Subject: 24 V brushless motor for our gearhead range

Hello,

We build gearmotors for conveyors and small packaging machines, and need a brushless DC motor for our 5GU gearheads. Please design the motor only. We expect to take 20,000 a year, as a middle-priced product.

It must give 120 W at 3,000 rpm (0.382 N m) continuously, and 0.76 N m for a few seconds, in both directions. Our driver supplies 24 V, limits the motor current to 13 A, and reads three 5 V Hall signals 120 electrical degrees apart. Rated input is 156 W at most. The cable ends in an eight-way plug, 2 x 4 at 4.2 mm pitch.

The gearhead has a 90 mm square face, an 83 mm register for a 2 mm spigot, and four M6 bolts on a 104 mm circle. The register's entry chamfer is up to 1 mm. Round the pinion, its back plate stands 5 mm in front of the motor's face. The pinion has 10 teeth, normal module 0.8, 20 degrees pressure angle, a 25 degree right-hand helix, shift 0.3 and a 10.9 mm tip diameter. Its teeth run from 3 to 19.5 mm in front of that face.

Behind the face we have 80 mm. Only the cable outlet may leave the 90 mm square, by up to 15 mm. Please stay under 2 kg.

The motor works indoors at up to 40 °C, and its winding may rise 80 K. Gear grease must neither enter the motor nor leak at the joint. A damaged cable must be replaceable without soldering inside the motor.

The maker is a small-motor works. Its smallest gear cutter is 23 mm across, and it has nobody to wind coils by hand.

Regards,
Purchasing, gearmotors

The designer's answer:

**1. What the pinion does to the motor**

The pinion's pitch diameter is 10 × 0.8 / cos 25° = 8.83 mm. At 0.76 N m the tangential force is 2 × 0.76 / 0.00883 = 172 N. With the radial part, the mesh pushes about 190 N across the shaft, and 172 × tan 25° = 80 N along it. The thrust changes sign with the torque. These loads size the shaft, bearings and preload.

**2. Getting 120 W into 80 mm**

I choose twelve slots and ten poles, with one coil on each tooth. The end turns are short, and a machine can wind every coil in place. The stator is 82 mm across and 22 mm long. The rotor is 43 mm across in a 44 mm bore, so the air gap is 0.5 mm.

Ferrite magnets would be cheaper. Their remanence is about 0.4 T against 1.2 T for neodymium, so the same torque and current need roughly three times the stack, or 66 mm. Everything else takes 50 mm, which makes 116 mm. Ten neodymium arcs, 2.85 mm thick, it is.

Each coil has 10 turns of two 0.8 mm strands, four coils in series per phase, in star. A 1.8 mm needle passes the 2.6 mm slot mouths. I estimate 0.063 V s/rad and 0.11 ohm between leads. Rated torque then needs 0.382 / 0.063 = 6.1 A before losses, and peak torque 12.1 A.

**3. One casting from gearhead to rear seam**

Flange, body and front bearing hub are one A380 die casting. The alternative is a tube between two end shields. It adds a joint, with its own pilot play, between the front bearing and the stator. In one casting, both seats are turned from the rear. At 20,000 a year I expect the die to pay.

The body has four flat lobes, with notches for the M6 bolts. Pockets core out the lobes' corners, and the long cover screws run through them. The only other casting is a 7 mm rear cover, piloted in the housing's 82 mm bore.

The stator is shrunk in 0.1 mm tight. Aluminium grows faster than steel by about 9.8 × 10⁻⁶ per K, so at 120 °C some 0.1 − 82 × 9.8 × 10⁻⁶ × 100 = 0.02 mm is left. Retaining compound backs it up. A 3 mm dowel in the stack's keyway sets its angle and stops it turning, and a wire ring lies behind it.

**4. Pinion and shaft in one piece**

A pressed-on pinion loses. The tooth root is only 7.3 mm across. With 1.5 mm of wall under it, the shaft would be 4.3 mm, and would see 190 × 8.25 / 7.8 mm³ = 200 MPa at peak, just where a press fit weakens it. I cut the teeth into a 42CrMo4 shaft instead.

The 23 mm cutter must run out before the seal's track. Swivelled to the helix, it sweeps an arc of about 11.5 / cos² 25° = 14 mm radius. The teeth therefore end in a 7.2 mm neck, which rises on a 16.4 mm arc to the 11.96 mm track. The worst section lies 2 mm up that arc: 190 × 11.25 / 40.5 mm³ = 53 MPa in bending. The thrust, 4.4 mm off centre, adds at most 11 MPa, and torsion 9 MPa of shear: about 66 MPa in all. Even doubled for notches, that is under half this steel's fatigue limit of some 300 MPa when annealed.

**5. A rotor that stays put when torque reverses**

A 6201 bearing carries the front and a 608 the rear, 44.55 mm apart. The load acts 30.25 mm ahead of the front one, which sees 190 × 74.8 / 44.55 = 320 N. The rear one sees 130 N. At rated torque the 608 carries 65 N and the washers' push, equivalent to about 240 N. Rated at 3.3 kN, nine in ten should last (3,300 / 240)³ × 10⁶ / 180,000 = 14,400 h. The brief sets no life; the buyer must say if that will do.

Three nested wave washers push the rotor forward onto a shoulder in the hub with 3 × 45 = 135 N, more than the 80 N thrust. Two would give 90 N, and lose 10 N of that if the height were 0.05 mm out. A shim, picked for each motor in 0.1 mm steps, sets the height. That costs a gauging step. If a shock overcomes the washers, they are flat after 0.15 mm and stop the rotor.

**6. Magnets that cannot reach the stator**

The magnets lie on epoxy in dovetails of a laminated core. The 0.05 mm side play and 15° flanks let a loose magnet rise 0.05 / tan 15° = 0.19 mm, less than the gap. Brass discs shut both ends and serve as balancing planes.

**7. Position signals from the working magnets**

A separate sensor magnet would need its own part and angular setting. I let the magnets stand 4 mm past the stator at the rear instead. Three Hall latches, 24° apart (120 electrical degrees with five pole pairs), read them from a ring-shaped board. The rotor passes through its 45 mm bore.

**8. Grease, and the way out for the cable**

- A 12 × 28 × 7 lip seal faces the grease. It is fluoro rubber, because nitrile is good for only about 100 °C.
- An O-ring of 1.5 mm cord lies in a 1.2 mm deep groove round the spigot, so a flat face squeezes it by a fifth. The 1.8 mm width lets the cord spread. Under a 1 mm chamfer it is squeezed less.
- A nitrile collar round the pinion reaches the gearhead's back plate.
- The cable leaves through a hole that is open to the rear, so it can be laid in with its plugs on. A rubber bush seals it under a moulded block. Inside, two keyed plugs join it to the board.

**Making**

- Housing and cover: die-cast, painted, then turned on their fitting faces. The housing is also milled, drilled and tapped.
- Shaft: turned, knurled, hobbed, induction-hardened at pinion and seal track, ground.
- Laminations: stamped from 0.5 mm M400-50A, 44 for the stator and 52 for the rotor. Discs: stamped brass.
- Insulators and cable block: injection-moulded PA6-GF30.
- Collar and cable bush: moulded nitrile.
- Hall board: etched FR4, with parts soldered on.
- Wire ring: bent from spring wire. Labels: die-cut PET film.
- Bought: copper wire, magnets, bearings, seal, O-ring, washers, shims, dowel, pins, connectors, cable, screws.

**Assembly and service**

1. Weld the stator stack, push on both insulators, wind, test and varnish.
2. Slip the front disc onto the shaft, press the rotor core onto the knurl, bond in the magnets and the rear disc, balance, and press on the bearings.
3. Press the dowel into the housing, warm it to 160 °C, slide in the stator and set the wire ring.
4. When it is cold, press in the seal, screw down the board and solder its six pins.
5. Guide in the rotor between centres, against the magnets' pull.
6. Lay in the cable with bush and block, and plug it in.
7. Gauge the rear bearing, pick the shim, and screw on the cover.
8. Fit the collar, O-ring and labels.

With the cover off, the cable unplugs and the rotor comes out to the rear.

**Check against the brief**

- 120 W at 3,000 rpm, within 156 W: to be tested in both directions. I estimate 6.6 A and 21.9 V with driver and leads, or 145 W. That leaves only 2 V in hand.
- 0.76 N m within 13 A: not shown. If 0.063 V s/rad holds cold, magnets 60 K warmer give 7% less, and need 12.1 / 0.93 + 0.5 for losses = 13.5 A. The hot value must be worked out, the stack lengthened if needed, and the peak tested.
- Hall signals: spacing met by layout; switching to be tested.
- Gearhead interface: met, with a 90 mm face, 83 x 2 mm spigot, holes on 104 mm and teeth from 3 to 19.5 mm. With a 1 mm chamfer only 0.8 mm of the spigot's height pilots.
- Length: met, 72 mm of 80.
- Cable outlet: met by the block, about 10 mm outside the square, of 15. The cable needs its own room to bend above that. Whether the 15 mm covers it too is a question for the buyer; if so, the block must turn it sideways.
- Cable plug: met, 2 x 4 ways at 4.2 mm.
- Mass: about 1.65 kg estimated, of 2 kg; to be weighed.
- 80 K rise: to be tested.
- Grease: to be tested. The collar only touches the back plate, with no planned squeeze; its height must be set from the plate's tolerance. The nitrile O-ring, collar and bush need a temperature check, as the housing may pass 100 °C; if it does, they must be fluoro rubber too.
- Touch: left to a guard, as a housing that hot burns a hand. A yellow label on the housing's left and right sides carries the hot-surface sign. The motor's instructions, not yet written, must demand a guard wherever people can reach it, with the air inside at 40 °C or less. The buyer has yet to agree.
- Cable change without soldering inside: met.
- Maker's limits: met, with the 23 mm cutter and machine-wound coils.
- Middle price: not costed; parts and tooling must be, before release.

design.py (build123d, millimetres) builds the pieces and their assembly, and ends with product, the parts list, where each made piece names the folder of its shop programs. Its other words: bodies: what moves as one, the first standing still; joins: how the copies of a body hold; joints: a tree, each at 0 in the pose drawn; flexible: thin and springy; cables: drawn only; order: each copy with the way it comes from, and how far; show: about six seconds of the product at work; part_of: the larger machine; in_place: wound, tied or threaded where it sits; yearly: how many are made in a year; spec: the ratings, loads, sizes and flows of such a product; drives: what moves each axis. Part 1 of 2:

FILE: design.py
"""Brushless motor of the 90 mm gearmotor frame: 24 V, 120 W, 3000 rpm, 12 slots, 10 poles, helical pinion shaft for a 5GU gearhead."""

import functools
import math

from build123d import *

# The motor's own frame: z runs along the shaft toward the gearhead, from 0 at the flange face; y points to the cable block.

# Housing: flange, body and front bearing hub are one casting. Its face is that of the 90 mm gearmotor frame: spigot 83, four M6 bolts on a 104 circle
FRAME = 90
FLANGE_T = 7.5
FLANGE_R = 7
BOLT_CIRCLE = 104
BOLT_HOLE = 6.5
SPIGOT_D, SPIGOT_H = 83, 2
O_RING_BORE, O_RING_CORD = 82, 1.5
GROOVE_W, GROOVE_DEPTH = 1.8, 1.2
RECESS_D, RECESS_DEPTH, CENTRE_BOSS_D = 76.5, 1, 40.5
SHAFT_HOLE = 14
COLLAR_SEAT = 1
HOUSING_L = 65
LOBE_W = 57.5
LOBE_FLANK = 10
LOBE_R = 5
NOTCH_R = 5
OUTER_DRAFT = 0.7
CORE_DRAFT = 1.3
SHORT_DRAFT = 3
STOCK = 0.5  # on the turned faces of the castings
BORE_STOCK = 0.25  # at the mouth of a cored bore
WALL = 3
CAST_R, BOSS_R = 0.8, 0.5  # inside corners of the castings
LEAD_IN = 0.5
EDGE_BREAK = 0.2
FRONT_WALL = 4.5  # behind the flange face
DISH_D, DISH_WALL = 71, 4  # the wall behind the recess
HUB_D, HUB_DRAFT = 38, 2  # the bearing hub, at its end
HUB_RIBS, RIB_T, RIB_Z = 8, 2.5, -18
SEAL_Z = -6.5  # the shoulder in front of the shaft seal; the lip runs 2 behind the end of the hob's neck
GREASE_ROOM_D = 25  # in front of its lip
BEARING_RELIEF = 0.5  # between seal and bearing
POCKET_W, POCKET_H, POCKET_R = 13.6, 14, 2.5  # core the lobes' corners
POCKET_AT = (19.9, 34.9)
BOSS_D, CORED_HOLE = 8, 2.9  # for the cover's screws
BUSH_HOLE, OUTLET_SLOT = 8.5, 6  # the outlet is open to the rear, so the cable is laid in with its plugs on
RELIEF_W, RELIEF_DEPTH = 1, 0.25  # grooves at the shoulders of fitting seats

# Screws
M4, M4_CLEAR, M4_DRILL, M4_PITCH = 4, 4.5, 3.3, 0.7
M3, M3_CLEAR, M3_DRILL, M3_PITCH = 3, 3.4, 2.5, 0.5
COVER_SCREW_L, BLOCK_SCREW_L = 60, 6
M4_HEAD, M3_HEAD, BOARD_SCREW_HEAD = (8, 3.1, 0.45), (5.6, 2.4, 0.35), (4.2, 1.8, 0.9)  # across, high, and the point's chamfer
M4_REACH, M4_TAP_DEPTH, M4_DRILL_DEPTH = 7, 8.2, 9.4
DRILL_POINT = 140
COVER_SCREW_AT = (23, 38.3)  # one in each lobe

# Grease collar: it closes against the gearhead's back plate
COLLAR_D, COLLAR_BORE, COLLAR_H, COLLAR_R = 23.2, 16.3, 4, 0.8
GLUE_GAP = 0.05

# Rear cover
COVER_L = 7
COVER_R, COVER_DRAFT = 1.5, 1.5
COVER_SEAT_W, COVER_SEAT_DEPTH = 8.8, 3.2
COVER_PILOT_L, PILOT_PLAY = 2.5, 0.04
COVER_HUB_D, COVER_HUB_H = 29, 5.5  # its height from the joint face
COVER_RIBS, COVER_ROOM_D, COVER_RELIEF_D = 8, 77, 16

# Bearings 6201 and 608, shielded and greased for life: bore, outside, width, and the diameters at which their rings part
FRONT_BEARING = (12, 32, 10, 18.4, 19)
REAR_BEARING = (8, 22, 7, 12.5, 13.1)
BEARING_EDGE, RACEWAY_DEPTH = 0.3, 0.9
BEARING_GRIP, BEARING_PLAY = 0.006, 0.01  # k5 on the shaft, H6 in the castings

# Shaft seal DIN 3760 A 12 x 28 x 7, in fluoro rubber
SEAL_D, SEAL_OD, SEAL_W = 12, 28, 7  # as fitted; its lip and rim are tighter when free

# Three wave washers for a 608, lying in one another: 1.65 high when free, 135 N as fitted, and flat 0.15 further on, where they stop the rotor and take no set.
# The helix thrusts with 80 N at peak torque, so the front bearing stays on its shoulder in both senses of turning
WAVE_OD, WAVE_ID, WAVE_T, WAVE_WASHERS, WAVE_HIGH = 21.6, 16.8, 0.35, 3, 1.2
WAVE_PRESS = 0.2  # they stand so far into the outer ring that they press

# Shim ring DIN 988 under the washers. Each motor's is picked in steps of 0.1, so that they have their fitted height within 0.05
SHIM_OD, SHIM_ID, SHIM_T = 21, 15, 0.5

# Stator
SLOTS = 12
STATOR_D, STATOR_BORE = 82, 44
STATOR_GRIP = 0.1
STOP_WIRE, STOP_GAP, STOP_SLOT, STOP_PLAY = 1.2, 15, 1.3, 0.3  # the wire ring behind the stack; its gap in degrees
SHEET_T, STATOR_SHEETS = 0.5, 44
STATOR_Z = -27.5  # its front face
TOOTH_W, TIP_BACK, YOKE_FLAT = 6.5, 23.5, 35  # the last two from the axis, along a tooth
SLOT_MOUTH, SLOT_R = 2.6, 0.5
DOWEL_D, DOWEL_L, DOWEL_HOLE = 3, 8, 2.98  # it clocks the stack and bars it from turning
DOWEL_Z, DOWEL_REACH = -44, 2  # under the cable block's nose, and into the stator's keyway
KEYWAY_W, KEYWAY_DEPTH = 3.1, 2.5  # one, at the top
WELD_NOTCHES, WELD_NOTCH_D = 6, 2.5

# Insulators and winding: four coils of 10 turns in series a phase, in star. A needle of 1.8 lays one 0.8 mm wire, and winds each phase twice, for two strands in parallel
# 0.063 V s/rad and 0.11 ohm between two leads: 3600 rpm idle on 24 V; 0.382 N m at 3000 rpm takes 6.6 A and 21.9 V, driver and leads included
# From the tooth at 0 degrees on, the coils are W w u U V v w W U u v V; seen from each phase's lead, small letters are wound the other way round
LINER_T, LINER_L, LINER_PLAY, LINER_DRAFT = 0.85, 10.7, 0.15, 0.5
END_PLATE_T, END_PLATE_D, END_PLATE_BORE = 1.6, 77, 45
LUG_W, LUG_T, LUG_L, LUG_R = 2.8, 1, 1.5, 39.15  # the rear insulator's lug in the keyway
CHEEK_H, CHEEK_T, INNER_CHEEK_W, OUTER_CHEEK_W = 5.2, 1.2, 8.6, 12
PLASTIC_DRAFT = 1
TERMINAL_R = 37.2  # the circle of the pins and posts
PIN_D, PIN_L = 1.3, 10
PIN_ANGLES = (0, 60, 120, 180, 240, 305)  # W, U, three of the star point, V; the last is out of step, so the board fits one way only
WAIST_D, WAIST_L = 1, 1  # it anchors the pin in the plastic
SOCKET_D, SOCKET_H = 3.6, 4.6
POSTS, POST_ANGLE, POST_D, POST_H, POST_HOLE = 3, 30, 4.8, 7, 1.95
WIRE_PITCH = 0.85  # over the enamel
COIL_LAYERS = (1, 1, 1, 1, 2, 2, 2, 2, 2, 3, 3)  # from the tooth's tip to the yoke; a lane of 2.8 stays free for the needle
COIL_R = 1.5  # the insulators' edges, round which the wire is bent

# Rotor
POLES = 10
AIR_GAP = 0.5
MAGNET_T, MAGNET_W, MAGNET_LEAN = 2.85, 10.4, 15  # widest at its foot
MAGNET_BED, DOVETAIL_PLAY = 0.15, 0.05  # toughened epoxy under a magnet, and beside it
ROTOR_SHEETS = 52  # the last eight carry the magnets past the stator, to the sensors
CORE_BORE, CORE_GRIP = 14, 0.04
CORE_RIB_H = 1.3
CORE_HOLES, CORE_HOLE_D, CORE_HOLE_R = 5, 6, 12.5
BALANCE_D, BALANCE_BORE, BALANCE_T = 42.6, 14.1, 1

# Shaft, with the pinion of the 5GU gearheads
PINION_Z, PINION_L, PINION_D = 19.5, 16.5, 10.9
TEETH, MODULE, HELIX, SHIFT, PRESSURE_ANGLE, BACKLASH = 10, 0.8, 25, 0.3, 20, 0.05
RUN_OUT, RUN_OUT_D, HOB_OVERRUN = 9.5, 7.2, 1  # inside the collar the teeth end in a neck that clears a hob of 23, swivelled to the helix
CENTRE_D, CENTRE_ANGLE = 2.8, 60
ROTOR_ANGLE = 5
TRACK_D, SHOULDER_D, NECK_D = 11.96, 17, 11
SHAFT_CHAMFER = 0.4

# Hall board. The rotor passes through its bore
BOARD_D, BOARD_BORE, BOARD_T = 80.4, 45, 1.6
BOARD_NOTCH_W, BOARD_NOTCH_Y, BOARD_NOTCH_R = 22, 29, 2
BOARD_SCREW_D, BOARD_SCREW_L, BOARD_SCREW_HOLE = 2.2, 8, 2.5
BOARD_PIN_HOLE = 1.6
HALL_R, HALL_ANGLES = 25, (285, 237, 261)  # sensor A, in step with the voltage from U to V; B and C stand 120 and 240 electrical degrees on

# Keyed headers on the board's rear, their mouths toward the outlet: MR30 for the phases (V, U, W) and PH for the sensors (ground, +5 V, B, C, A)
PHASE_AT, PHASE_PITCH, PHASE_HOLE, PHASE_PIN_D = (28, -20.7), 3.5, 1.9, 1.6
PHASE_W, PHASE_H, PHASE_BACK, PHASE_MOUTH = 11.5, 5.2, 4.2, 13.2  # the last two from the solder pins
PHASE_NOSE_L, PHASE_GRIP_L, PHASE_WALL = 6.1, 8, 0.6
TAB_PITCH, TAB_Y, TAB_W, TAB_HOLE, TAB_PIN_D = 13, 10, 1.4, 1, 0.8  # two soldered tabs take the plug's push
SIGNAL_AT, SIGNAL_PITCH, SIGNAL_HOLE, SIGNAL_PIN_D = (-28.5, -11), 2, 0.75, 0.5
SIGNAL_W, SIGNAL_H, SIGNAL_BACK, SIGNAL_MOUTH = 11.9, 4.8, -1.35, 6.25
SIGNAL_NOSE_L, SIGNAL_GRIP_L, SIGNAL_WALL = 4.85, 2, 0.5
HEADER_TAIL = 3  # the solder pins, below a header

# Cable block, bush, cable and plug
BLOCK_W, BLOCK_L, BLOCK_H, BLOCK_NOSE_H, BLOCK_TOP_L = 30.2, 26.5, 10.7, 5, 12.8
BLOCK_WALL = 1.5
BLOCK_SCREW_PITCH, BLOCK_SLOT_W, BLOCK_HOLE = 20.6, 6.6, 7.6
GLAND_D, BLOCK_CORE_D, BLOCK_CORE_PITCH = 10, 2, (12.8, 8.2)  # the bush's socket, and four cored holes round it
CABLE_SETBACK = 6.6  # from the block's rear face
BUSH_D, BUSH_BORE, BUSH_SPIGOT_L, BUSH_SQUEEZE = 9.8, 6.2, 3.8, 1.2
TONGUE_H, TONGUE_SQUEEZE = 3.1, 0.4  # it fills the outlet's slot, and the cover presses it
CABLE_D, SLEEVE_D = 6.6, 8.5
PHASE_LEAD_D, SIGNAL_LEAD_D = 2.1, 1.2  # 18 and 26 AWG, insulated for 125 C
LINK_D = 0.9
PLUG_W, PLUG_H, PLUG_BODY_L, PLUG_NOSE_L, PLUG_PITCH, PLUG_NOSE_W = 18, 9.6, 10, 9.6, 4.2, 3.7  # Mini-Fit, 2 x 4 ways
PLUG_LATCH = [(0, 6), (2, 6), (2, 1), (3.2, 1), (3.2, 17), (2.2, 17), (0.8, 15), (2, 15), (2, 8.5), (0, 8.5)]
PLUG_AT, LOOSE_LEADS = (105, 60), 22
PLUG_WAYS = [(PHASE_LEAD_D, "yellow"), (PHASE_LEAD_D, "blue"), (SIGNAL_LEAD_D, "green"), (SIGNAL_LEAD_D, "yellow"),
             (PHASE_LEAD_D, "green"), (SIGNAL_LEAD_D, "black"), (SIGNAL_LEAD_D, "blue"), (SIGNAL_LEAD_D, "red")]  # pins 1 to 8
CABLE_WAY = [((0, 58.5, 100), (0.02, 0, 1)), ((2.8, 59, 115.5), (0.3, 0.05, 1)), ((48, 80, 152), (1, 0.6, 0)), ((104, 122, 55), (0.05, 0.05, -1))]
# Each lead's way from its plug as (x, y, height behind the board, heading), and its place in the bush as (x, forward)
PHASE_WAYS = [
    ([(17, 17.5, 1.8, (-0.7, 0.7, 0)), (4.5, 29, 1.6, (-0.65, 0.75, 0.12))], (0.9, 1.8)),
    ([(19.5, 19.5, 4.2, (-0.7, 0.7, 0)), (5.5, 31.5, 3.6, (-0.68, 0.72, 0.12))], (0.9, -1.8)),
    ([(22, 21.5, 2.2, (-0.75, 0.65, 0)), (7.5, 31.5, 1, (-0.75, 0.65, 0.12))], (2, 0))]
SIGNAL_WAYS = [
    ([(-17, 17, 1.2, (0.7, 0.7, 0)), (-4.5, 30, 0.9, (0.5, 0.85, 0.2))], (-1.2, 2.1)),
    ([(-18.4, 18.4, 1.8, (0.7, 0.7, 0)), (-5.5, 31.5, 1.2, (0.6, 0.8, 0.2))], (-2.1, 1.2)),
    ([(-19.8, 19.8, 2.4, (0.7, 0.7, 0)), (-6.8, 32, 1.8, (0.66, 0.75, 0.1))], (-2.45, 0)),
    ([(-21.2, 21.2, 3, (0.75, 0.65, 0)), (-7, 33, 2.9, (0.72, 0.7, 0.1))], (-2.1, -1.2)),
    ([(-22.6, 22.6, 3.6, (0.8, 0.6, 0)), (-7, 33.5, 4.2, (0.8, 0.6, 0))], (-1.2, -2.1))]

# Labels
FILM_T = 0.15
LABEL_W, LABEL_L, LABEL_R, LABEL_Z = 30, 24, 2.5, -26
WARNING_R = 15  # from the triangle's middle to its corners, before they are rounded
STICKER_D, STICKER_R, STICKER_ANGLE = 10.2, 28.4, 184


def tan(degrees):
    return math.tan(math.radians(degrees))


def polar(r, degrees):
    return r * math.cos(math.radians(degrees)), r * math.sin(math.radians(degrees))


# Places along the shaft, and sizes that follow from those above
RECESS_Z = SPIGOT_H - RECESS_DEPTH
FRONT_BEARING_Z = SEAL_Z - SEAL_W - BEARING_RELIEF
SHOULDER_Z = FRONT_BEARING_Z - FRONT_BEARING[2]
HUB_Z = SHOULDER_Z - LEAD_IN
BOSS_Z = COVER_SEAT_DEPTH - COVER_L - HOUSING_L + COVER_SCREW_L - M4_REACH
STACK_L, CORE_L = STATOR_SHEETS * SHEET_T, ROTOR_SHEETS * SHEET_T
STATOR_END_Z, CORE_END_Z = STATOR_Z - STACK_L, STATOR_Z - CORE_L
STOP_Z = STATOR_END_Z - STOP_PLAY - STOP_SLOT  # the rear wall of the ring's groove
BOARD_Z = STATOR_END_Z - POST_H - BOARD_T
COVER_POCKET = COVER_L - WALL - BORE_STOCK  # the bearing pocket's floor, behind the joint face
SHIM_Z = -HOUSING_L - COVER_POCKET
WAVE_Z = SHIM_Z + SHIM_T
SHAFT_END_Z = WAVE_Z + WAVE_HIGH
REAR_BEARING_Z = SHAFT_END_Z + REAR_BEARING[2]
DISC_SEAT_Z = STATOR_Z + BALANCE_T
TEETH_END_Z = PINION_Z - PINION_L
RUN_OUT_RISE = (TRACK_D - RUN_OUT_D) / 2
RUN_OUT_R = ((RUN_OUT - HOB_OVERRUN) ** 2 + RUN_OUT_RISE ** 2) / (2 * RUN_OUT_RISE)
ROTOR_D = STATOR_BORE - 2 * AIR_GAP
CORE_D = ROTOR_D - 2 * (MAGNET_T + MAGNET_BED)
SLOT_ANGLE = 360 / SLOTS
COIL_START = TIP_BACK + LINER_PLAY + LINER_T
COIL_END = YOKE_FLAT - LINER_PLAY - LINER_T
COIL_MIDDLE = (COIL_START + COIL_END) / 2
PHASE_PADS = [(PHASE_AT[0] + (way - 1) * PHASE_PITCH, PHASE_AT[1]) for way in range(3)]
TAB_PADS = [(PHASE_AT[0] + side * TAB_PITCH / 2, PHASE_AT[1] + TAB_Y) for side in (-1, 1)]
SIGNAL_PADS = [(SIGNAL_AT[0] + (2 - way) * SIGNAL_PITCH, SIGNAL_AT[1]) for way in range(5)]
REAR_PIN_ANGLES = [180 - angle for angle in PIN_ANGLES]  # as the rear insulator, which faces the other way, has them
COVER_SCREW_R, COVER_SCREW_ANGLE = math.hypot(*COVER_SCREW_AT), math.degrees(math.atan2(*COVER_SCREW_AT[::-1]))
UP = (Align.CENTER, Align.CENTER, Align.MIN)
DOWN = (Align.CENTER, Align.CENTER, Align.MAX)


def top_face(z):
    """The housing's drafted top at z: x across, y toward the rear, z outward."""
    return Plane((0, FRAME / 2 - (STOCK - z) * tan(OUTER_DRAFT), z), x_dir=(1, 0, 0), z_dir=(0, 1, -tan(OUTER_DRAFT)))


OUTLET, DOWEL_SEAT = top_face(-HOUSING_L + CABLE_SETBACK), top_face(DOWEL_Z)


def turned(*corners):
    """A solid of revolution about z through (r, z) corners; a third value rounds its corner."""
    with BuildPart() as solid:
        with BuildSketch(Plane.XZ) as section:
            Polygon(*[corner[:2] for corner in corners], align=None)
            for r, z, radius in (corner for corner in corners if len(corner) == 3):
                fillet(section.vertices().sort_by_distance((r, z))[0], radius)
        revolve(axis=Axis.Z)
    return solid.part


def drafted(sketch, start, end, angle):
    """The sketch at z = start, extruded to z = end with its sides leaning in by angle."""
    way = math.copysign(1, end - start)
    solids = []
    for face in sketch.faces():
        prism = Solid.extrude(Pos(0, 0, start) * face, (0, 0, end - start))
        solids.append(prism.draft(prism.faces().filter_by(lambda f: abs(f.normal_at().Z) < 0.01), Plane.XY.offset(start), way * angle))
    return solids


def tapped_hole():
    """An M4 blind hole along -z, with its countersink and the drill's point."""
    major, core = M4 / 2, M4_DRILL / 2
    return turned((0, 0), (major + EDGE_BREAK, 0), (major, -EDGE_BREAK), (major, -M4_TAP_DEPTH), (core, -M4_TAP_DEPTH), (core, -M4_DRILL_DEPTH), (0, -M4_DRILL_DEPTH - core / tan(DRILL_POINT / 2)))


def lobed_outline(inset=0):
    """The body's section: four flat lobes, with a notch for each mounting bolt."""
    with BuildSketch() as outline:
        with PolarLocations(0, 4):
            Trapezoid(LOBE_W + FRAME * tan(LOBE_FLANK), FRAME / 2, 90 - LOBE_FLANK, align=(Align.CENTER, Align.MIN))
        fillet(outline.vertices().filter_by(lambda v: abs(abs(v.X) - abs(v.Y)) < 0.01), NOTCH_R)
        fillet(outline.vertices().filter_by(lambda v: max(abs(v.X), abs(v.Y)) > FRAME / 2 - 0.01), LOBE_R)
        if inset:
            offset(amount=-inset)
    return outline.sketch


@functools.cache
def housing_room():
    """The room in the housing as cast: round the bearing hub with its ribs, out into the pockets with their bosses, and inside the hub."""
    end_z, step_z, dish_z, lip_z = -HOUSING_L - STOCK, FRONT_BEARING_Z - STOCK, RECESS_Z - DISH_WALL, SPIGOT_H - WALL
    bore, grease, seal, bearing = (d / 2 - BORE_STOCK for d in (STATOR_D, GREASE_ROOM_D, SEAL_OD, FRONT_BEARING[1]))
    hub, dish = HUB_D / 2, DISH_D / 2
    round_room = turned(
        (0, end_z), (bore, end_z), (bore - (-FRONT_WALL - end_z) * tan(CORE_DRAFT), -FRONT_WALL), (dish + WALL / 2, -FRONT_WALL, WALL), (dish - WALL / 2, dish_z, WALL),
        (hub + (dish_z - HUB_Z) * tan(HUB_DRAFT), dish_z, 2 * CAST_R), (hub, HUB_Z, BOSS_R), (bearing, HUB_Z), (bearing - STOCK, step_z, CAST_R), (seal, step_z),
        (seal - STOCK, SEAL_Z - STOCK, STOCK), (grease, SEAL_Z - STOCK), (grease - STOCK, lip_z, CAST_R), (0, lip_z))
    with BuildSketch() as pockets:
        with PolarLocations(0, 4), Locations((0, POCKET_AT[1])), GridLocations(2 * POCKET_AT[0], 0, 2, 1):
            RectangleRounded(POCKET_W, POCKET_H, POCKET_R)
    with BuildSketch() as spokes:
        with PolarLocations(hub - STOCK, HUB_RIBS):
            Rectangle(FRAME / 2 - hub, RIB_T, align=(Align.MIN, Align.CENTER))
    with BuildPart() as ribs:
        add(drafted(spokes.sketch, RIB_Z, 0, -SHORT_DRAFT))
        fillet(ribs.edges().group_by(Axis.Z)[0].filter_by(lambda e: e.length > 2 * RIB_T), CAST_R)
    with BuildSketch() as bosses:
        with PolarLocations(0, 4), Locations(COVER_SCREW_AT):
            Circle(BOSS_D / 2)
    with BuildPart() as room:
        add(round_room)
        add(drafted(pockets.sketch, end_z, -FRONT_WALL, CORE_DRAFT))
        fillet(room.faces().filter_by(Plane.XY).sort_by(lambda f: abs(f.center().Z + FRONT_WALL))[0].outer_wire().edges(), 2 * STOCK)
        add(ribs.part, mode=Mode.SUBTRACT)
        fillet(room.edges(Select.NEW), BOSS_R)
        add(drafted(bosses.sketch, BOSS_Z, 0, -SHORT_DRAFT), mode=Mode.SUBTRACT)
        fillet(room.edges(Select.NEW), BOSS_R)
        with PolarLocations(0, 4), Locations((*COVER_SCREW_AT, BOSS_Z)):
            Cone(CORED_HOLE / 2, CORED_HOLE / 2 - M4_TAP_DEPTH * tan(SHORT_DRAFT), M4_TAP_DEPTH, align=UP)
            Cone(M4 / 2 + EDGE_BREAK, EDGE_BREAK, M4 / 2, align=UP)  # the screw's lead-in
    return room.part


@functools.cache
def housing_casting():
    outline, room = lobed_outline(), housing_room()
    front, spigot, recess, boss, hole = SPIGOT_H + STOCK, SPIGOT_D / 2, RECESS_D / 2, CENTRE_BOSS_D / 2, SHAFT_HOLE / 2 - BORE_STOCK
    face = turned((0, 0), (spigot + STOCK, 0), (spigot + BORE_STOCK, front), (recess, front), (recess - EDGE_BREAK, RECESS_Z, BOSS_R), (boss + EDGE_BREAK, RECESS_Z, BOSS_R), (boss, front), (0, front))
    with BuildSketch() as flange:
        RectangleRounded(FRAME, FRAME, FLANGE_R)
    with BuildPart() as casting:
        add(drafted(outline, STOCK, -HOUSING_L - STOCK, OUTER_DRAFT))
        with Locations((0, 0, -FLANGE_T)):
            Cylinder(FRAME, FLANGE_T + STOCK, align=UP)
        fillet(casting.edges(Select.NEW).group_by(Axis.Z)[0], BOSS_R)  # blends the body into the flange, clear of an M6 washer
        add(drafted(flange.sketch, STOCK, -HOUSING_L - STOCK, OUTER_DRAFT), mode=Mode.INTERSECT)
        add(face)
        add(room, mode=Mode.SUBTRACT)
        with Locations((0, 0, front)):
            Cone(hole - STOCK, hole, WALL + STOCK, align=DOWN, mode=Mode.SUBTRACT)
    return casting.part


def make_housing():
    spigot, bore, hole, collar = (SPIGOT_D - PILOT_PLAY / 2) / 2, STATOR_D / 2, SHAFT_HOLE / 2, COLLAR_D / 2 + GLUE_GAP
    seal, bearing, groove = SEAL_OD / 2, (FRONT_BEARING[1] + BEARING_PLAY) / 2, SPIGOT_D / 2 + GROOVE_W
    gearhead_face = [
        (hole, SPIGOT_H - COLLAR_SEAT), (collar, SPIGOT_H - COLLAR_SEAT), (collar, SPIGOT_H), (spigot - EDGE_BREAK, SPIGOT_H), (spigot, SPIGOT_H - EDGE_BREAK),
        (spigot, -GROOVE_DEPTH), (groove, -GROOVE_DEPTH), (groove, 0), (FRAME, 0)]
    stator_seat = [
        (FRAME, -HOUSING_L), (bore + LEAD_IN, -HOUSING_L), (bore, LEAD_IN - HOUSING_L),
        (bore, STOP_Z), (bore + STOP_WIRE / 2, STOP_Z), (bore + STOP_WIRE / 2, STOP_Z + STOP_SLOT), (bore, STOP_Z + STOP_SLOT),
        (bore, STATOR_Z - RELIEF_W), (bore + RELIEF_DEPTH, STATOR_Z - RELIEF_W), (bore + RELIEF_DEPTH, STATOR_Z), (bearing + LEAD_IN, STATOR_Z)]
    hub_seats = [
        (bearing + LEAD_IN, HUB_Z), (bearing, SHOULDER_Z), (bearing, FRONT_BEARING_Z), (seal + LEAD_IN / 2, FRONT_BEARING_Z), (seal, FRONT_BEARING_Z + LEAD_IN), (seal, SEAL_Z), (hole, SEAL_Z)]
    casting, finished, screw_hole = housing_casting(), turned(*gearhead_face, *stator_seat, *hub_seats), tapped_hole()
    with BuildPart() as housing:
        add(casting)
        add(finished, mode=Mode.INTERSECT)
        with PolarLocations(BOLT_CIRCLE / 2, 4, 45):
            Hole(BOLT_HOLE / 2, FLANGE_T + STOCK)
        with PolarLocations(0, 4), Locations(Location((*COVER_SCREW_AT, BOSS_Z), (180, 0, 0))):
            add(screw_hole, mode=Mode.SUBTRACT)
        with Locations(OUTLET):
            Hole(BUSH_HOLE / 2, 3 * WALL)
            Box(OUTLET_SLOT, 2 * CABLE_SETBACK, 3 * WALL, align=(Align.CENTER, Align.MIN, Align.CENTER), mode=Mode.SUBTRACT)
            with GridLocations(BLOCK_SCREW_PITCH, 0, 2, 1):
                Hole(M3 / 2, 3 * WALL)
        with Locations(DOWEL_SEAT):
            CounterSinkHole(DOWEL_HOLE / 2, DOWEL_D / 2 + BEARING_EDGE, 3 * WALL, 90)
    return housing.part


@functools.cache
def cover_casting():
    """The rear cover as cast; z = 0 is its joint face."""
    outline, floor = lobed_outline((HOUSING_L + STOCK) * tan(OUTER_DRAFT)), WALL - COVER_L
    room, pilot, hub, pocket = COVER_ROOM_D / 2, STATOR_D / 2 + STOCK, COVER_HUB_D / 2, REAR_BEARING[1] / 2 - BORE_STOCK
    hollow = turned((0, floor), (COVER_RELIEF_D / 2 - STOCK, floor), (COVER_RELIEF_D / 2, STOCK - COVER_POCKET), (pocket - STOCK, STOCK - COVER_POCKET, CAST_R), (pocket, COVER_HUB_H),
                    (hub, COVER_HUB_H), (hub + STOCK, floor, 2 * CAST_R), (room - STOCK, floor, 2 * CAST_R), (room, COVER_PILOT_L), (room, COVER_L), (0, COVER_L))
    ring = turned((0, 0), (pilot + BORE_STOCK, 0), (pilot - BORE_STOCK, COVER_PILOT_L), (0, COVER_PILOT_L))
    screw_hole = turned((0, STOCK), (M4_CLEAR / 2 + STOCK / 2, STOCK), (M4_CLEAR / 2, COVER_SEAT_DEPTH - COVER_L), (0, COVER_SEAT_DEPTH - COVER_L))
    with BuildSketch() as ribs:
        with PolarLocations((room + hub) / 2, COVER_RIBS, 180 / COVER_RIBS):
            Rectangle(room - hub + WALL, RIB_T)
    with BuildSketch() as seats:
        with PolarLocations(0, 4), Locations(tuple(at - COVER_SEAT_W / 2 for at in COVER_SCREW_AT)):
            RectangleRounded(2 * COVER_SEAT_W, 2 * COVER_SEAT_W, COVER_SEAT_W / 2, align=Align.MIN)
    with BuildPart() as casting:
        add(drafted(outline, STOCK, -COVER_L, COVER_DRAFT))
        fillet(casting.edges().group_by(Axis.Z)[0], COVER_R)
        add(ring)
        Cylinder(hub + WALL, COVER_HUB_H, align=UP)
        add(hollow, mode=Mode.SUBTRACT)
        add(drafted(ribs.sketch, -STOCK, floor - STOCK, -SHORT_DRAFT))
        fillet(casting.edges(Select.NEW), CAST_R)
        add(drafted(seats.sketch, COVER_SEAT_DEPTH - COVER_L, -COVER_L, -SHORT_DRAFT), mode=Mode.SUBTRACT)
        with PolarLocations(0, 4), Locations(COVER_SCREW_AT):
            add(screw_hole, mode=Mode.SUBTRACT)
    return casting.part


def make_rear_cover():
    pilot, pocket = (STATOR_D - PILOT_PLAY) / 2, REAR_BEARING[1] / 2 + BEARING_PLAY
    joint = turned((pilot, 0), (FRAME, 0), (FRAME, COVER_PILOT_L), (pilot - LEAD_IN, COVER_PILOT_L), (pilot, COVER_PILOT_L - LEAD_IN))
    bearing_pocket = turned((0, -COVER_POCKET), (pocket, -COVER_POCKET), (pocket, COVER_HUB_H - LEAD_IN), (pocket + LEAD_IN, COVER_HUB_H), (0, COVER_HUB_H))
    casting = cover_casting()
    with BuildPart() as cover:
        add(casting)
        add([joint, bearing_pocket], mode=Mode.SUBTRACT)
    return cover.part


def make_grease_collar():
    with BuildPart() as collar:
        Cylinder(COLLAR_D / 2, COLLAR_H, align=UP)
        fillet(collar.edges().group_by(Axis.Z)[-1], COLLAR_R)
        Hole(COLLAR_BORE / 2)
    return collar.part


def slot_outlines(inset=0):
    """The twelve winding slots, between parallel teeth and a twelve-sided yoke."""
    with BuildSketch() as slots:
        RegularPolygon(YOKE_FLAT - inset, SLOTS, major_radius=False, rotation=SLOT_ANGLE / 2)
        RegularPolygon(TIP_BACK + inset, SLOTS, major_radius=False, rotation=SLOT_ANGLE / 2, mode=Mode.SUBTRACT)
        with PolarLocations(YOKE_FLAT, SLOTS):
            Rectangle(YOKE_FLAT, TOOTH_W + 2 * inset, mode=Mode.SUBTRACT)
    return slots.sketch


def rounded_slots(inset=0):
    slots = slot_outlines(inset)
    with BuildSketch() as rounded:
        add(slots)
        at_teeth = rounded.vertices().filter_by(lambda v: abs(math.degrees(math.atan2(v.Y, v.X)) % SLOT_ANGLE - SLOT_ANGLE / 2) > 1)
        fillet(at_teeth, SLOT_R)
    return rounded.sketch


def open_slots():
    """The slots with their mouths, through which the winding needle reaches in."""
    slots = rounded_slots()
    with BuildSketch() as opened:
        add(slots)
        with PolarLocations(TIP_BACK, SLOTS, SLOT_ANGLE / 2):
            Rectangle(TOOTH_W, SLOT_MOUTH)
    return opened.sketch


def stator_keyway():
    with BuildSketch() as keyway:
        with Locations((0, STATOR_D / 2)):
            RectangleRounded(KEYWAY_W, 2 * KEYWAY_DEPTH, SHEET_T / 2)
    return keyway.sketch


def make_stator_lamination():
    keyway, slots = stator_keyway(), open_slots()
    with BuildPart() as lamination:
        with BuildSketch():
            Circle((STATOR_D + STATOR_GRIP) / 2)
            with PolarLocations(STATOR_D / 2, WELD_NOTCHES):
                Circle(WELD_NOTCH_D / 2, mode=Mode.SUBTRACT)
            Circle(STATOR_BORE / 2, mode=Mode.SUBTRACT)
            add([keyway, slots], mode=Mode.SUBTRACT)
        extrude(amount=SHEET_T)
    return lamination.part


def make_stop_ring():
    """It springs out into its groove, and stands half its wire proud of the stator's seat."""
    with BuildPart() as ring:
        with BuildSketch(Plane.XZ), Locations((STATOR_D / 2, 0)):
            Circle(STOP_WIRE / 2)
        revolve(axis=Axis.Z, revolution_arc=360 - STOP_GAP)
    return ring.part


@functools.cache
def insulator_slots():
    """The room for the coils in an insulator, open toward the rotor."""
    slots, mouth = slot_outlines(LINER_PLAY + LINER_T), SLOT_MOUTH + 2 * EDGE_BREAK
    with BuildSketch() as room:
        add(slots)
        with PolarLocations(TIP_BACK, SLOTS, SLOT_ANGLE / 2):
            Rectangle(TOOTH_W, mouth)
            Trapezoid(mouth + TOOTH_W * tan(SLOT_ANGLE / 2), TOOTH_W / 2, 90 - SLOT_ANGLE / 2, rotation=90, align=(Align.CENTER, Align.MAX))  # squares the liners' ends
    return drafted(room.sketch, END_PLATE_T, -LINER_L, LINER_DRAFT)


@functools.cache
def make_front_insulator():
    """An end plate with a rounded cap and two cheeks for each coil, and a liner for half of each slot; z = 0 lies on the stack."""
    liners, rooms = rounded_slots(LINER_PLAY), insulator_slots()
    with BuildSketch() as plate:
        Circle(END_PLATE_D / 2)
        Circle(END_PLATE_BORE / 2, mode=Mode.SUBTRACT)
    with BuildSketch() as cheeks:
        with PolarLocations(COIL_START - CHEEK_T / 2, SLOTS):
            Rectangle(CHEEK_T, INNER_CHEEK_W)
        with PolarLocations(COIL_END + CHEEK_T / 2, SLOTS):
            Rectangle(CHEEK_T, OUTER_CHEEK_W)
    with BuildPart() as insulator:
        add(drafted(plate.sketch, 0, END_PLATE_T, SHORT_DRAFT))
        add(drafted(liners, 0, -LINER_L, LINER_DRAFT))
        add(rooms, mode=Mode.SUBTRACT)
        fillet(insulator.edges().group_by(Axis.Z)[-1].filter_by(lambda e: abs(e.length - (COIL_END - COIL_START)) < 0.01), COIL_R)  # along each tooth
        add(drafted(cheeks.sketch, END_PLATE_T, CHEEK_H, PLASTIC_DRAFT))
    return insulator.part


def insulator_bosses(angles, d, height):
    """Bosses that stand on the yoke, each tied to the outer cheek of a tooth."""
    with BuildSketch() as bosses:
        with Locations(*[Rot(0, 0, angle) for angle in angles]), Locations((TERMINAL_R, 0)):
            Circle(d / 2)
            Rectangle(TERMINAL_R - COIL_END - CHEEK_T / 2, d, align=(Align.MAX, Align.CENTER))
    return drafted(bosses.sketch, 0, height, PLASTIC_DRAFT)


def make_rear_insulator():
    """As the front one, with the terminal pins moulded in, posts for the board, and a lug that clocks it on the stack."""
    plain, pin = make_front_insulator(), make_terminal_pin()
    sockets = insulator_bosses(REAR_PIN_ANGLES, SOCKET_D, SOCKET_H)
    posts = insulator_bosses([POST_ANGLE + 360 * k / POSTS for k in range(POSTS)], POST_D, POST_H)
    with BuildSketch() as lug:
        with Locations((0, LUG_R)):
            Rectangle(LUG_W, LUG_T)
    with BuildSketch() as arm:
        with Locations((0, LUG_R + LUG_T / 2)):
            Rectangle(LUG_W, 2 * LUG_T, align=(Align.CENTER, Align.MAX))
    with BuildPart() as insulator:
        add([plain, *sockets, *posts])
        add([*drafted(arm.sketch, 0, END_PLATE_T, PLASTIC_DRAFT), *drafted(lug.sketch, 0, -LUG_L, SHORT_DRAFT)])
        with Locations(*[(*polar(TERMINAL_R, angle), END_PLATE_T) for angle in REAR_PIN_ANGLES]):
            add(pin, mode=Mode.SUBTRACT)
        with PolarLocations(TERMINAL_R, POSTS, POST_ANGLE):
            Cone(POST_HOLE / 2 - POST_H * tan(LINER_DRAFT), POST_HOLE / 2, POST_H, align=UP, mode=Mode.SUBTRACT)
    return insulator.part


def make_coil():
    """The wire of one tooth as wound: z runs outward along the tooth, y along the stack."""
    width = TOOTH_W + 2 * (LINER_PLAY + LINER_T + (LINER_L + END_PLATE_T) * tan(LINER_DRAFT))
    depth = len(COIL_LAYERS) * WIRE_PITCH
    with BuildSketch() as core:
        RectangleRounded(width, STACK_L + 2 * END_PLATE_T, COIL_R)
    with BuildPart() as coil:
        with BuildSketch(Plane.XZ):
            for row, layers in enumerate(COIL_LAYERS):
                z, crown = (row + 0.5) * WIRE_PITCH - depth / 2, (layers - 0.5) * WIRE_PITCH
                with Locations((width / 2, z)):
                    Rectangle(crown, WIRE_PITCH, align=(Align.MIN, Align.CENTER))
                with Locations((width / 2 + crown, z)):
                    Circle(0.45 * WIRE_PITCH)
        sweep(path=core.wire())
    return coil.part


def make_terminal_pin():
    with BuildPart() as pin:
        Cylinder(PIN_D / 2, PIN_L, align=UP)
        chamfer(pin.edges().filter_by(GeomType.CIRCLE), EDGE_BREAK)
        with BuildSketch(Plane.XY.offset(WAIST_L)):
            Circle(PIN_D)
            Circle(WAIST_D / 2, mode=Mode.SUBTRACT)
        extrude(amount=WAIST_L, mode=Mode.SUBTRACT)
    return pin.part


def make_hall_board():
    with BuildPart() as board:
        with BuildSketch():
            Circle(BOARD_D / 2)
            with Locations((0, BOARD_NOTCH_Y)):
                RectangleRounded(BOARD_NOTCH_W, BOARD_NOTCH_W, BOARD_NOTCH_R, align=(Align.CENTER, Align.MIN), mode=Mode.SUBTRACT)
            Circle(BOARD_BORE / 2, mode=Mode.SUBTRACT)
        extrude(amount=BOARD_T)
        with PolarLocations(TERMINAL_R, POSTS, POST_ANGLE):
            Hole(BOARD_SCREW_HOLE / 2)
        with Locations(*[polar(TERMINAL_R, angle) for angle in PIN_ANGLES]):
            Hole(BOARD_PIN_HOLE / 2)
        with Locations(*PHASE_PADS):
            Hole(PHASE_HOLE / 2)
        with Locations(*TAB_PADS):
            Hole(TAB_HOLE / 2)
        with Locations(*SIGNAL_PADS):
            Hole(SIGNAL_HOLE / 2)
    return board.part


def dovetail(play=0):
    """The wedge between a magnet's two leaning sides, along x."""
    foot, width = math.sqrt((CORE_D / 2 + MAGNET_BED) ** 2 - (MAGNET_W / 2) ** 2), MAGNET_W + 2 * play
    with BuildSketch() as wedge:
        with Locations((foot - LEAD_IN, 0)):
            Trapezoid(width + 2 * LEAD_IN * tan(MAGNET_LEAN), 2 * MAGNET_T, 90 - MAGNET_LEAN, rotation=-90, align=(Align.CENTER, Align.MIN))
    return wedge.sketch


def make_rotor_lamination():
    """Its ribs lean over the magnets' sides, and would hold one that came unstuck within 0.2."""
    seat = dovetail(DOVETAIL_PLAY)
    with BuildPart() as lamination:
        with BuildSketch() as sheet:
            Circle(CORE_D / 2 + CORE_RIB_H)
            with PolarLocations(0, POLES):
                add(seat, mode=Mode.SUBTRACT)
            Circle(CORE_D / 2)
            fillet(sheet.vertices().filter_by(lambda v: abs(v.Y) > 0.01), SHEET_T / 2)
            with PolarLocations(CORE_HOLE_R, CORE_HOLES):
                Circle(CORE_HOLE_D / 2, mode=Mode.SUBTRACT)
            Circle(CORE_BORE / 2, mode=Mode.SUBTRACT)
        extrude(amount=SHEET_T)
    return lamination.part


def make_balancing_disc():
    """One at each end of the core: they shut the magnets in, and are the two planes in which the rotor is trimmed to G6.3."""
    with BuildPart() as disc:
        Cylinder(BALANCE_D / 2, BALANCE_T, align=UP)
        Hole(BALANCE_BORE / 2)
    return disc.part


def make_magnet():
    sides = dovetail()
    with BuildPart() as magnet:
        with BuildSketch() as section:
            Circle(ROTOR_D / 2)
            Circle(ROTOR_D / 2 - MAGNET_T, mode=Mode.SUBTRACT)
            add(sides, mode=Mode.INTERSECT)
            fillet(section.vertices().filter_by(lambda v: abs(v.Y) > 0.01), BEARING_EDGE)
        extrude(amount=CORE_L)
    return magnet.part


def tooth_gap():
    """One gap of the pinion: involute flanks on a right-hand helix."""
    helix, normal = math.radians(HELIX), math.radians(PRESSURE_ANGLE)
    pitch_r = TEETH * MODULE / math.cos(helix) / 2
    pressure = math.atan(math.tan(normal) / math.cos(helix))
    base_r, root_r, top_r = pitch_r * math.cos(pressure), pitch_r - (1.25 - SHIFT) * MODULE, PINION_D / 2 + MODULE / 5
    half_tooth = (math.pi / 2 + 2 * SHIFT * math.tan(normal)) / TEETH - BACKLASH / (2 * pitch_r)

    def flank(r):
        roll = math.acos(min(base_r / r, 1))
        return polar(r, math.degrees(math.pi / TEETH - half_tooth - (math.tan(pressure) - pressure) + (math.tan(roll) - roll)))

    involute = [flank(base_r + (top_r - base_r) * k / 4) for k in range(5)]
    with BuildSketch() as gap:
        with BuildLine():
            Spline(flank(root_r), *involute)
            Line(involute[-1], (top_r + MODULE, 0))
            mirror(about=Plane.XZ)
            ThreePointArc(flank(root_r), (root_r, 0), (flank(root_r)[0], -flank(root_r)[1]))
        make_face()
    twist, past = math.degrees(math.tan(helix) / pitch_r), SHAFT_CHAMFER
    start = Pos(0, 0, TEETH_END_Z - past) * Rot(0, 0, -past * twist) * gap.face()
    return Solid.extrude_linear_with_rotation(start, (0, 0, TEETH_END_Z - past), (0, 0, PINION_L + 2 * past), (PINION_L + 2 * past) * twist)


def shaft_profile(stock=0):
    """The (r, z) corners of the shaft from the pinion's end to the rear; stock is left on what is ground."""
    tip, track, shoulder, core, neck = PINION_D / 2, TRACK_D / 2 + stock, SHOULDER_D / 2, (CORE_BORE + CORE_GRIP) / 2, NECK_D / 2
    front, rear = ((bearing[0] + BEARING_GRIP) / 2 + stock for bearing in (FRONT_BEARING, REAR_BEARING))
    c, seat_end = SHAFT_CHAMFER, CORE_END_Z - BALANCE_T
    pinion_side = [(tip - c, PINION_Z), (tip, PINION_Z - c), (tip, TEETH_END_Z), (track, TEETH_END_Z - RELIEF_W), (track, FRONT_BEARING_Z + LEAD_IN), (front, FRONT_BEARING_Z),
                   (front, SHOULDER_Z), (shoulder - c, SHOULDER_Z), (shoulder, SHOULDER_Z - c)]
    rotor_side = [(shoulder, DISC_SEAT_Z), (core, DISC_SEAT_Z), (core, seat_end), (core - c, seat_end - 2 * c), (neck, seat_end - 2 * c),
                  (neck, REAR_BEARING_Z), (rear, REAR_BEARING_Z), (rear, SHAFT_END_Z + c), (rear - c, SHAFT_END_Z)]
    return pinion_side, rotor_side


def make_pinion_shaft():
    centre, gap = CENTRE_D / 2 / tan(CENTRE_ANGLE / 2), tooth_gap()
    pinion_side, rotor_side = shaft_profile()
    blank = turned((0, PINION_Z - centre), (CENTRE_D / 2, PINION_Z), *pinion_side, *rotor_side, (CENTRE_D / 2, SHAFT_END_Z), (0, SHAFT_END_Z + centre))
    with BuildPart() as shaft:
        add(blank)
        with BuildSketch(Plane.XZ):
            with BuildLine():
                foot, top = (RUN_OUT_D / 2, TEETH_END_Z - HOB_OVERRUN), (TRACK_D / 2, TEETH_END_Z - RUN_OUT)
                Polyline(top, (SHOULDER_D / 2, top[1]), (SHOULDER_D / 2, TEETH_END_Z), (RUN_OUT_D / 2, TEETH_END_Z), foot)
                RadiusArc(foot, top, -RUN_OUT_R)
            make_face()
        revolve(axis=Axis.Z, mode=Mode.SUBTRACT)
        for bearing, z in ((FRONT_BEARING, SHOULDER_Z), (REAR_BEARING, REAR_BEARING_Z - RELIEF_W)):
            with BuildSketch(Plane.XY.offset(z)):
                Circle(SHOULDER_D / 2)
                Circle(bearing[0] / 2 - RELIEF_DEPTH, mode=Mode.SUBTRACT)
            extrude(amount=RELIEF_W, mode=Mode.SUBTRACT)
        with PolarLocations(0, TEETH):
            add(gap, mode=Mode.SUBTRACT)
    return shaft.part


@functools.cache
def block_hollow():
    """The rooms under the cable block: the bush's socket, and what is cored out round it and under the nose."""
    with BuildSketch() as plan:
        Circle(GLAND_D / 2)
        with GridLocations(*BLOCK_CORE_PITCH, 2, 2):
            Circle(BLOCK_CORE_D / 2)
        with Locations((0, -GLAND_D / 2 - BLOCK_WALL)):
            RectangleRounded(BLOCK_W - 2 * BLOCK_WALL, BLOCK_L - CABLE_SETBACK - GLAND_D / 2 - 2 * BLOCK_WALL, BLOCK_WALL / 2, align=(Align.CENTER, Align.MAX))
    with BuildPart() as hollow:
        add(drafted(plan.sketch, 0, BLOCK_H - BLOCK_WALL, PLASTIC_DRAFT))
        split(bisect_by=block_slope().offset(-BLOCK_WALL), keep=Keep.BOTTOM)
    return hollow.part


def block_slope():
    return Plane((0, CABLE_SETBACK - BLOCK_L, BLOCK_NOSE_H), x_dir=(1, 0, 0), z_dir=(0, BLOCK_NOSE_H - BLOCK_H, BLOCK_L - BLOCK_TOP_L))


def make_cable_block():
    """Its origin is where the cable leaves the housing; y points to the rear."""
    hollow, lean = block_hollow(), tan(PLASTIC_DRAFT)
    with BuildSketch() as plan:
        with Locations((0, CABLE_SETBACK)):
            RectangleRounded(BLOCK_W, BLOCK_L, LEAD_IN, align=(Align.CENTER, Align.MAX))
    with BuildSketch() as slots:
        with GridLocations(2 * BLOCK_SCREW_PITCH, 0, 2, 1):
            SlotCenterToCenter(BLOCK_SCREW_PITCH, BLOCK_SLOT_W)
    with BuildPart() as block:
        add(drafted(plan.sketch, 0, BLOCK_H, PLASTIC_DRAFT))
        split(bisect_by=block_slope(), keep=Keep.BOTTOM)
        add([hollow, *drafted(slots.sketch, BLOCK_H, BLOCK_WALL, PLASTIC_DRAFT)], mode=Mode.SUBTRACT)
        with Locations((0, 0, BLOCK_H)):
            Cone(BLOCK_HOLE / 2 + BLOCK_WALL * lean, BLOCK_HOLE / 2, BLOCK_WALL, align=DOWN, mode=Mode.SUBTRACT)
        with GridLocations(BLOCK_SCREW_PITCH, 0, 2, 1):
            Cone(M3_CLEAR / 2 + BLOCK_WALL * lean, M3_CLEAR / 2, BLOCK_WALL, align=UP, mode=Mode.SUBTRACT)
    return block.part


def make_cable_bush():
    """Drawn free. The block presses it onto the housing; shut in its socket, it swells inward and grips the cable."""
    bore, spigot, body, top = BUSH_BORE / 2, BUSH_HOLE / 2, BUSH_D / 2, BLOCK_H - BLOCK_WALL + BUSH_SQUEEZE
    sleeve = turned((0, -BUSH_SPIGOT_L), (spigot - BEARING_EDGE, -BUSH_SPIGOT_L), (spigot, LEAD_IN - BUSH_SPIGOT_L), (spigot, 0), (body, 0), (body - EDGE_BREAK, top), (0, top))
    with BuildPart() as bush:
        add(sleeve)
        Box(OUTLET_SLOT, CABLE_SETBACK + TONGUE_SQUEEZE, TONGUE_H, align=(Align.CENTER, Align.MIN, Align.MAX))
        Hole(bore)
    return bush.part


def make_wiring_label():
    with BuildPart() as label:
        with BuildSketch():
            RectangleRounded(LABEL_W, LABEL_L, LABEL_R)
        extrude(amount=FILM_T)
    return label.part


def make_warning_label():
    """A triangle printed with the hot-surface sign, ISO 7010 W017."""
    with BuildPart() as label:
        with BuildSketch() as triangle:
            Polygon(*[polar(WARNING_R, angle) for angle in (90, 210, 330)], align=None)
            fillet(triangle.vertices(), LABEL_R)
        extrude(amount=FILM_T)
    return label.part


def make_inspection_sticker():
    with BuildPart() as sticker:
        Cylinder(STICKER_D / 2, FILM_T, align=UP)
    return sticker.part


# Bought parts


def make_inner_ring(bearing):
    bore, _, width, outside, _ = bearing
    with BuildPart() as ring:
        Cylinder(outside / 2, width, align=UP)
        Hole(bore / 2)
        chamfer(ring.edges().filter_by(GeomType.CIRCLE).group_by(SortBy.RADIUS)[0], BEARING_EDGE)
        with Locations((0, 0, width / 2)):
            Torus(outside / 2 - RACEWAY_DEPTH + width / 4, width / 4 + BEARING_PLAY, mode=Mode.SUBTRACT)
    return ring.part


def make_outer_ring(bearing):
    _, outside, width, inner_ring, bore = bearing
    with BuildPart() as ring:
        Cylinder(outside / 2, width, align=UP)
        chamfer(ring.edges().filter_by(GeomType.CIRCLE), BEARING_EDGE)
        Hole(bore / 2)
        with Locations((0, 0, width / 2)):
            Torus(inner_ring / 2 - RACEWAY_DEPTH + width / 4, width / 4)
    return ring.part


def make_shaft_seal():
    """Its air side lies on z = 0; the lip and its spring face the gear grease at +z."""
    r, room = SEAL_D / 2, (SEAL_OD - SEAL_D) / 2
    case = [(0.93, 0), (1, 0.1), (1, 0.9), (0.93, 1), (0.76, 1), (0.72, 0.95), (0.72, 0.28)]
    lip = [(0.3, 0.28), (0.25, 0.42), (0.3, 0.56), (0.3, 0.76), (0.36, 0.8), (0.36, 0.88), (0.3, 0.95), (0.23, 0.95), (0, 0.72), (0.205, 0.28), (0.22, 0)]
    with BuildPart() as seal:
        with BuildSketch(Plane.XZ):
            Polygon(*[(r + a * room, b * SEAL_W) for a, b in case], *[(r + a * SEAL_W, b * SEAL_W) for a, b in lip], align=None)
            with Locations((r + 0.34 * SEAL_W, 0.66 * SEAL_W)):
                Circle(0.07 * SEAL_W)  # the garter spring
        revolve(axis=Axis.Z)
    return seal.part


def make_wave_washer():
    wave = (WAVE_HIGH + WAVE_PRESS - WAVE_WASHERS * WAVE_T) / 2
    rims = [Edge.make_spline([(*polar(d / 2, a), wave + wave * math.cos(math.radians(3 * a))) for a in range(0, 360, 10)], periodic=True) for d in (WAVE_ID, WAVE_OD)]
    with BuildPart() as washer:
        extrude(Face.make_surface_from_curves(*rims), amount=WAVE_T, dir=(0, 0, 1))
    return washer.part


def make_shim_ring():
    with BuildPart() as shim:
        Cylinder(SHIM_OD / 2, SHIM_T, align=UP)
        Hole(SHIM_ID / 2)
    return shim.part


def make_o_ring():
    """Stretched by 1% round the spigot."""
    with BuildPart() as ring:
        Torus((SPIGOT_D + O_RING_CORD) / 2, O_RING_CORD / 2)
    return ring.part

def make_dowel():
    with BuildPart() as dowel:
        Cylinder(DOWEL_D / 2, DOWEL_L, align=UP)
        chamfer(dowel.edges().filter_by(GeomType.CIRCLE), BEARING_EDGE)
    return dowel.part


def make_screw(d, length, head_d, head_h, point):
    """A pan head screw with a cross recess; its shank points to -z."""
    with BuildPart() as screw:
        Cylinder(head_d / 2, head_h, align=UP)
        fillet(screw.edges().group_by(Axis.Z)[-1], head_h / 2)
        Cylinder(d / 2, length, align=DOWN)
        chamfer(screw.edges().group_by(Axis.Z)[0], point)
        with BuildSketch(Plane.XY.offset(head_h)):
            Rectangle(d, d / 4)
            Rectangle(d / 4, d)
        extrude(amount=-head_h / 2, mode=Mode.SUBTRACT)
    return screw.part


def make_plug():
    """The wires enter at z = 0; the eight keyed noses point to +z, and the latch lies on +y."""
    with BuildPart() as plug:
        Box(PLUG_W, PLUG_H, PLUG_BODY_L, align=UP)
        with BuildSketch(Plane.XY.offset(PLUG_BODY_L)) as noses:
            with GridLocations(PLUG_PITCH, PLUG_PITCH, 4, 2):
                Rectangle(PLUG_NOSE_W, PLUG_NOSE_W)
            keyed = [face for k, face in enumerate(noses.faces().sort_by(lambda f: (round(f.center().Y), f.center().X))) if k in (1, 2, 4, 7)]
            chamfer([corner for face in keyed for corner in face.vertices().group_by(Axis.Y)[0]], PLUG_NOSE_W / 4)
            with GridLocations(PLUG_PITCH, PLUG_PITCH, 4, 2):
                Rectangle(PLUG_NOSE_W / 2, PLUG_NOSE_W / 2, mode=Mode.SUBTRACT)
        extrude(amount=PLUG_NOSE_L)
        with BuildSketch(Plane.YZ):
            Polygon(*[(PLUG_H / 2 + y, z) for y, z in PLUG_LATCH], align=None)
        extrude(amount=PLUG_PITCH / 2, both=True)
    return plug.part


def keyed_nose(width, height, wall):
    """The section of a plug's nose, across x and z; one corner is cut off, so it enters one way only."""
    with BuildSketch() as nose:
        with Locations((0, height / 2)):
            Rectangle(width - 2 * wall, height - 2 * wall)
        chamfer(nose.vertices().group_by(Axis.Y)[-1].sort_by(Axis.X)[0], height / 5)
    return nose.sketch


def header(ways, pitch, pin_d, width, height, back, mouth, nose_l, wall):
    """A header that lies on z = 0, its mouth toward +y; each contact turns down at y = 0 into the board."""
    nose = keyed_nose(width, height, wall)
    with BuildPart() as part:
        with Locations((0, back, 0)):
            Box(width, mouth - back, height, align=(Align.CENTER, Align.MIN, Align.MIN))
        with BuildSketch(Plane.XZ.offset(-mouth)):
            add(nose)
        extrude(amount=nose_l, mode=Mode.SUBTRACT)
        with BuildSketch(Plane.XZ), Locations((0, height / 2)), GridLocations(pitch, 0, ways, 1):
            Circle(pin_d / 2)
        extrude(amount=wall + LEAD_IN - mouth)
        with Locations((0, 0, -HEADER_TAIL)), GridLocations(pitch, 0, ways, 1):
            Box(pin_d * 0.7, pin_d * 0.7, HEADER_TAIL + (height + pin_d) / 2, align=UP)
    return part.part


def header_plug(ways, pitch, pin_d, width, height, grip_l, nose_l, wall):
    """Its nose points to -y from y = 0; its sprung sockets grip the header's contacts."""
    nose = keyed_nose(width, height, wall + BEARING_EDGE / 3)
    with BuildPart() as part:
        with Locations((0, 0, height / 2)):
            Box(width, grip_l, height - 2 * EDGE_BREAK, align=(Align.CENTER, Align.MIN, Align.CENTER))
        with BuildSketch(Plane.XZ):
            add(nose)
            with Locations((0, height / 2)), GridLocations(pitch, 0, ways, 1):
                Circle(pin_d / 2, mode=Mode.SUBTRACT)
        extrude(amount=nose_l - EDGE_BREAK)
    return part.part


def make_phase_header():
    plain = header(3, PHASE_PITCH, PHASE_PIN_D, PHASE_W, PHASE_H, PHASE_BACK, PHASE_MOUTH, PHASE_NOSE_L, PHASE_WALL)
    with BuildPart() as part:
        add(plain)
        with Locations((0, TAB_Y, 0)), GridLocations(TAB_PITCH - EDGE_BREAK * 2, 0, 2, 1):
            Box(TAB_W, TAB_W, PHASE_H / 2, align=UP)
        with Locations((0, TAB_Y, 0)), GridLocations(TAB_PITCH, 0, 2, 1):
            Cylinder(TAB_PIN_D / 2, HEADER_TAIL, align=DOWN)
    return part.part


def make_phase_plug():
    return header_plug(3, PHASE_PITCH, PHASE_PIN_D, PHASE_W, PHASE_H, PHASE_GRIP_L, PHASE_NOSE_L, PHASE_WALL)


def make_sensor_header():
    return header(5, SIGNAL_PITCH, SIGNAL_PIN_D, SIGNAL_W, SIGNAL_H, SIGNAL_BACK, SIGNAL_MOUTH, SIGNAL_NOSE_L, SIGNAL_WALL)


def make_sensor_plug():
    return header_plug(5, SIGNAL_PITCH, SIGNAL_PIN_D, SIGNAL_W, SIGNAL_H, SIGNAL_GRIP_L, SIGNAL_NOSE_L, SIGNAL_WALL)


# Where things lie in the product
MOTOR = Pos(0, 0, FRAME / 2) * Rot(90, 0, 0)
ROTOR = MOTOR * Rot(0, 0, ROTOR_ANGLE)
REARWARD = Rot(0, 180, 0)
PHASE_PLACE, SIGNAL_PLACE = (MOTOR * Pos(*at, BOARD_Z) * REARWARD for at in (PHASE_AT, SIGNAL_AT))


def around(count, r, angle, z):
    return [MOTOR * Pos(*polar(r, angle + 360 * k / count), z) for k in range(count)]


if __name__ == "__main__":
    stator_sheet, rotor_sheet, coil, magnet, pin = make_stator_lamination(), make_rotor_lamination(), make_coil(), make_magnet(), make_terminal_pin()
    disc, wave_washer, cover_screw = make_balancing_disc(), make_wave_washer(), make_screw(M4, COVER_SCREW_L, *M4_HEAD)
    block_screw, board_screw = make_screw(M3, BLOCK_SCREW_L, *M3_HEAD), make_screw(BOARD_SCREW_D, BOARD_SCREW_L, *BOARD_SCREW_HEAD)
    warning_label = make_warning_label()
    assembly = Compound(children=[
        MOTOR * make_housing(),  # Housing-1
        MOTOR * Pos(0, 0, -HOUSING_L) * make_rear_cover(),  # Rear cover-1
        MOTOR * Pos(0, 0, SPIGOT_H - COLLAR_SEAT) * make_grease_collar(),  # Grease collar-1
        MOTOR * Pos(0, 0, O_RING_CORD / 2 - GROOVE_DEPTH) * make_o_ring(),  # O-ring-1
        MOTOR * Pos(0, 0, SEAL_Z - SEAL_W) * make_shaft_seal(),  # Shaft seal-1
        MOTOR * Pos(0, 0, SHOULDER_Z) * make_outer_ring(FRONT_BEARING),  # Front bearing outer ring-1
        MOTOR * Pos(0, 0, SHOULDER_Z) * make_inner_ring(FRONT_BEARING),  # Front bearing inner ring-1
        MOTOR * Pos(0, 0, SHAFT_END_Z) * make_outer_ring(REAR_BEARING),  # Rear bearing outer ring-1
        MOTOR * Pos(0, 0, SHAFT_END_Z) * make_inner_ring(REAR_BEARING),  # Rear bearing inner ring-1
        *[MOTOR * Pos(0, 0, WAVE_Z + k * WAVE_T) * wave_washer for k in range(WAVE_WASHERS)],  # Wave washer
        MOTOR * Pos(0, 0, SHIM_Z) * make_shim_ring(),  # Shim ring-1
        ROTOR * make_pinion_shaft(),  # Pinion shaft-1
        *[ROTOR * Pos(0, 0, z) * disc for z in (STATOR_Z, CORE_END_Z - BALANCE_T)],  # Balancing disc
        *[ROTOR * Pos(0, 0, STATOR_Z - (k + 1) * SHEET_T) * rotor_sheet for k in range(ROTOR_SHEETS)],  # Rotor lamination
        *[ROTOR * Pos(0, 0, CORE_END_Z) * Rot(0, 0, 360 * k / POLES) * magnet for k in range(POLES)],  # Magnet
        *[MOTOR * Pos(0, 0, STATOR_Z - (k + 1) * SHEET_T) * stator_sheet for k in range(STATOR_SHEETS)],  # Stator lamination
        MOTOR * DOWEL_SEAT.location * Pos(0, 0, STATOR_D / 2 - DOWEL_REACH - DOWEL_SEAT.origin.Y) * make_dowel(),  # Stator dowel-1
        MOTOR * Pos(0, 0, STOP_Z + STOP_WIRE / 2) * Rot(0, 0, COVER_SCREW_ANGLE + STOP_GAP / 2) * make_stop_ring(),  # Stop ring-1
        MOTOR * Pos(0, 0, STATOR_Z) * make_front_insulator(),  # Front insulator-1
        MOTOR * Pos(0, 0, STATOR_END_Z) * REARWARD * make_rear_insulator(),  # Rear insulator-1
        *[MOTOR * Rot(0, 0, k * SLOT_ANGLE) * Pos(COIL_MIDDLE, 0, STATOR_Z - STACK_L / 2) * Plane.YZ.location * coil for k in range(SLOTS)],  # Coil
        *[MOTOR * Pos(*polar(TERMINAL_R, angle), STATOR_END_Z - END_PLATE_T) * REARWARD * pin for angle in PIN_ANGLES],  # Terminal pin
        MOTOR * Pos(0, 0, BOARD_Z) * make_hall_board(),  # Hall board-1
        *[place * REARWARD * board_screw for place in around(POSTS, TERMINAL_R, POST_ANGLE, BOARD_Z)],  # Board screw
        PHASE_PLACE * make_phase_header(),  # Phase header-1
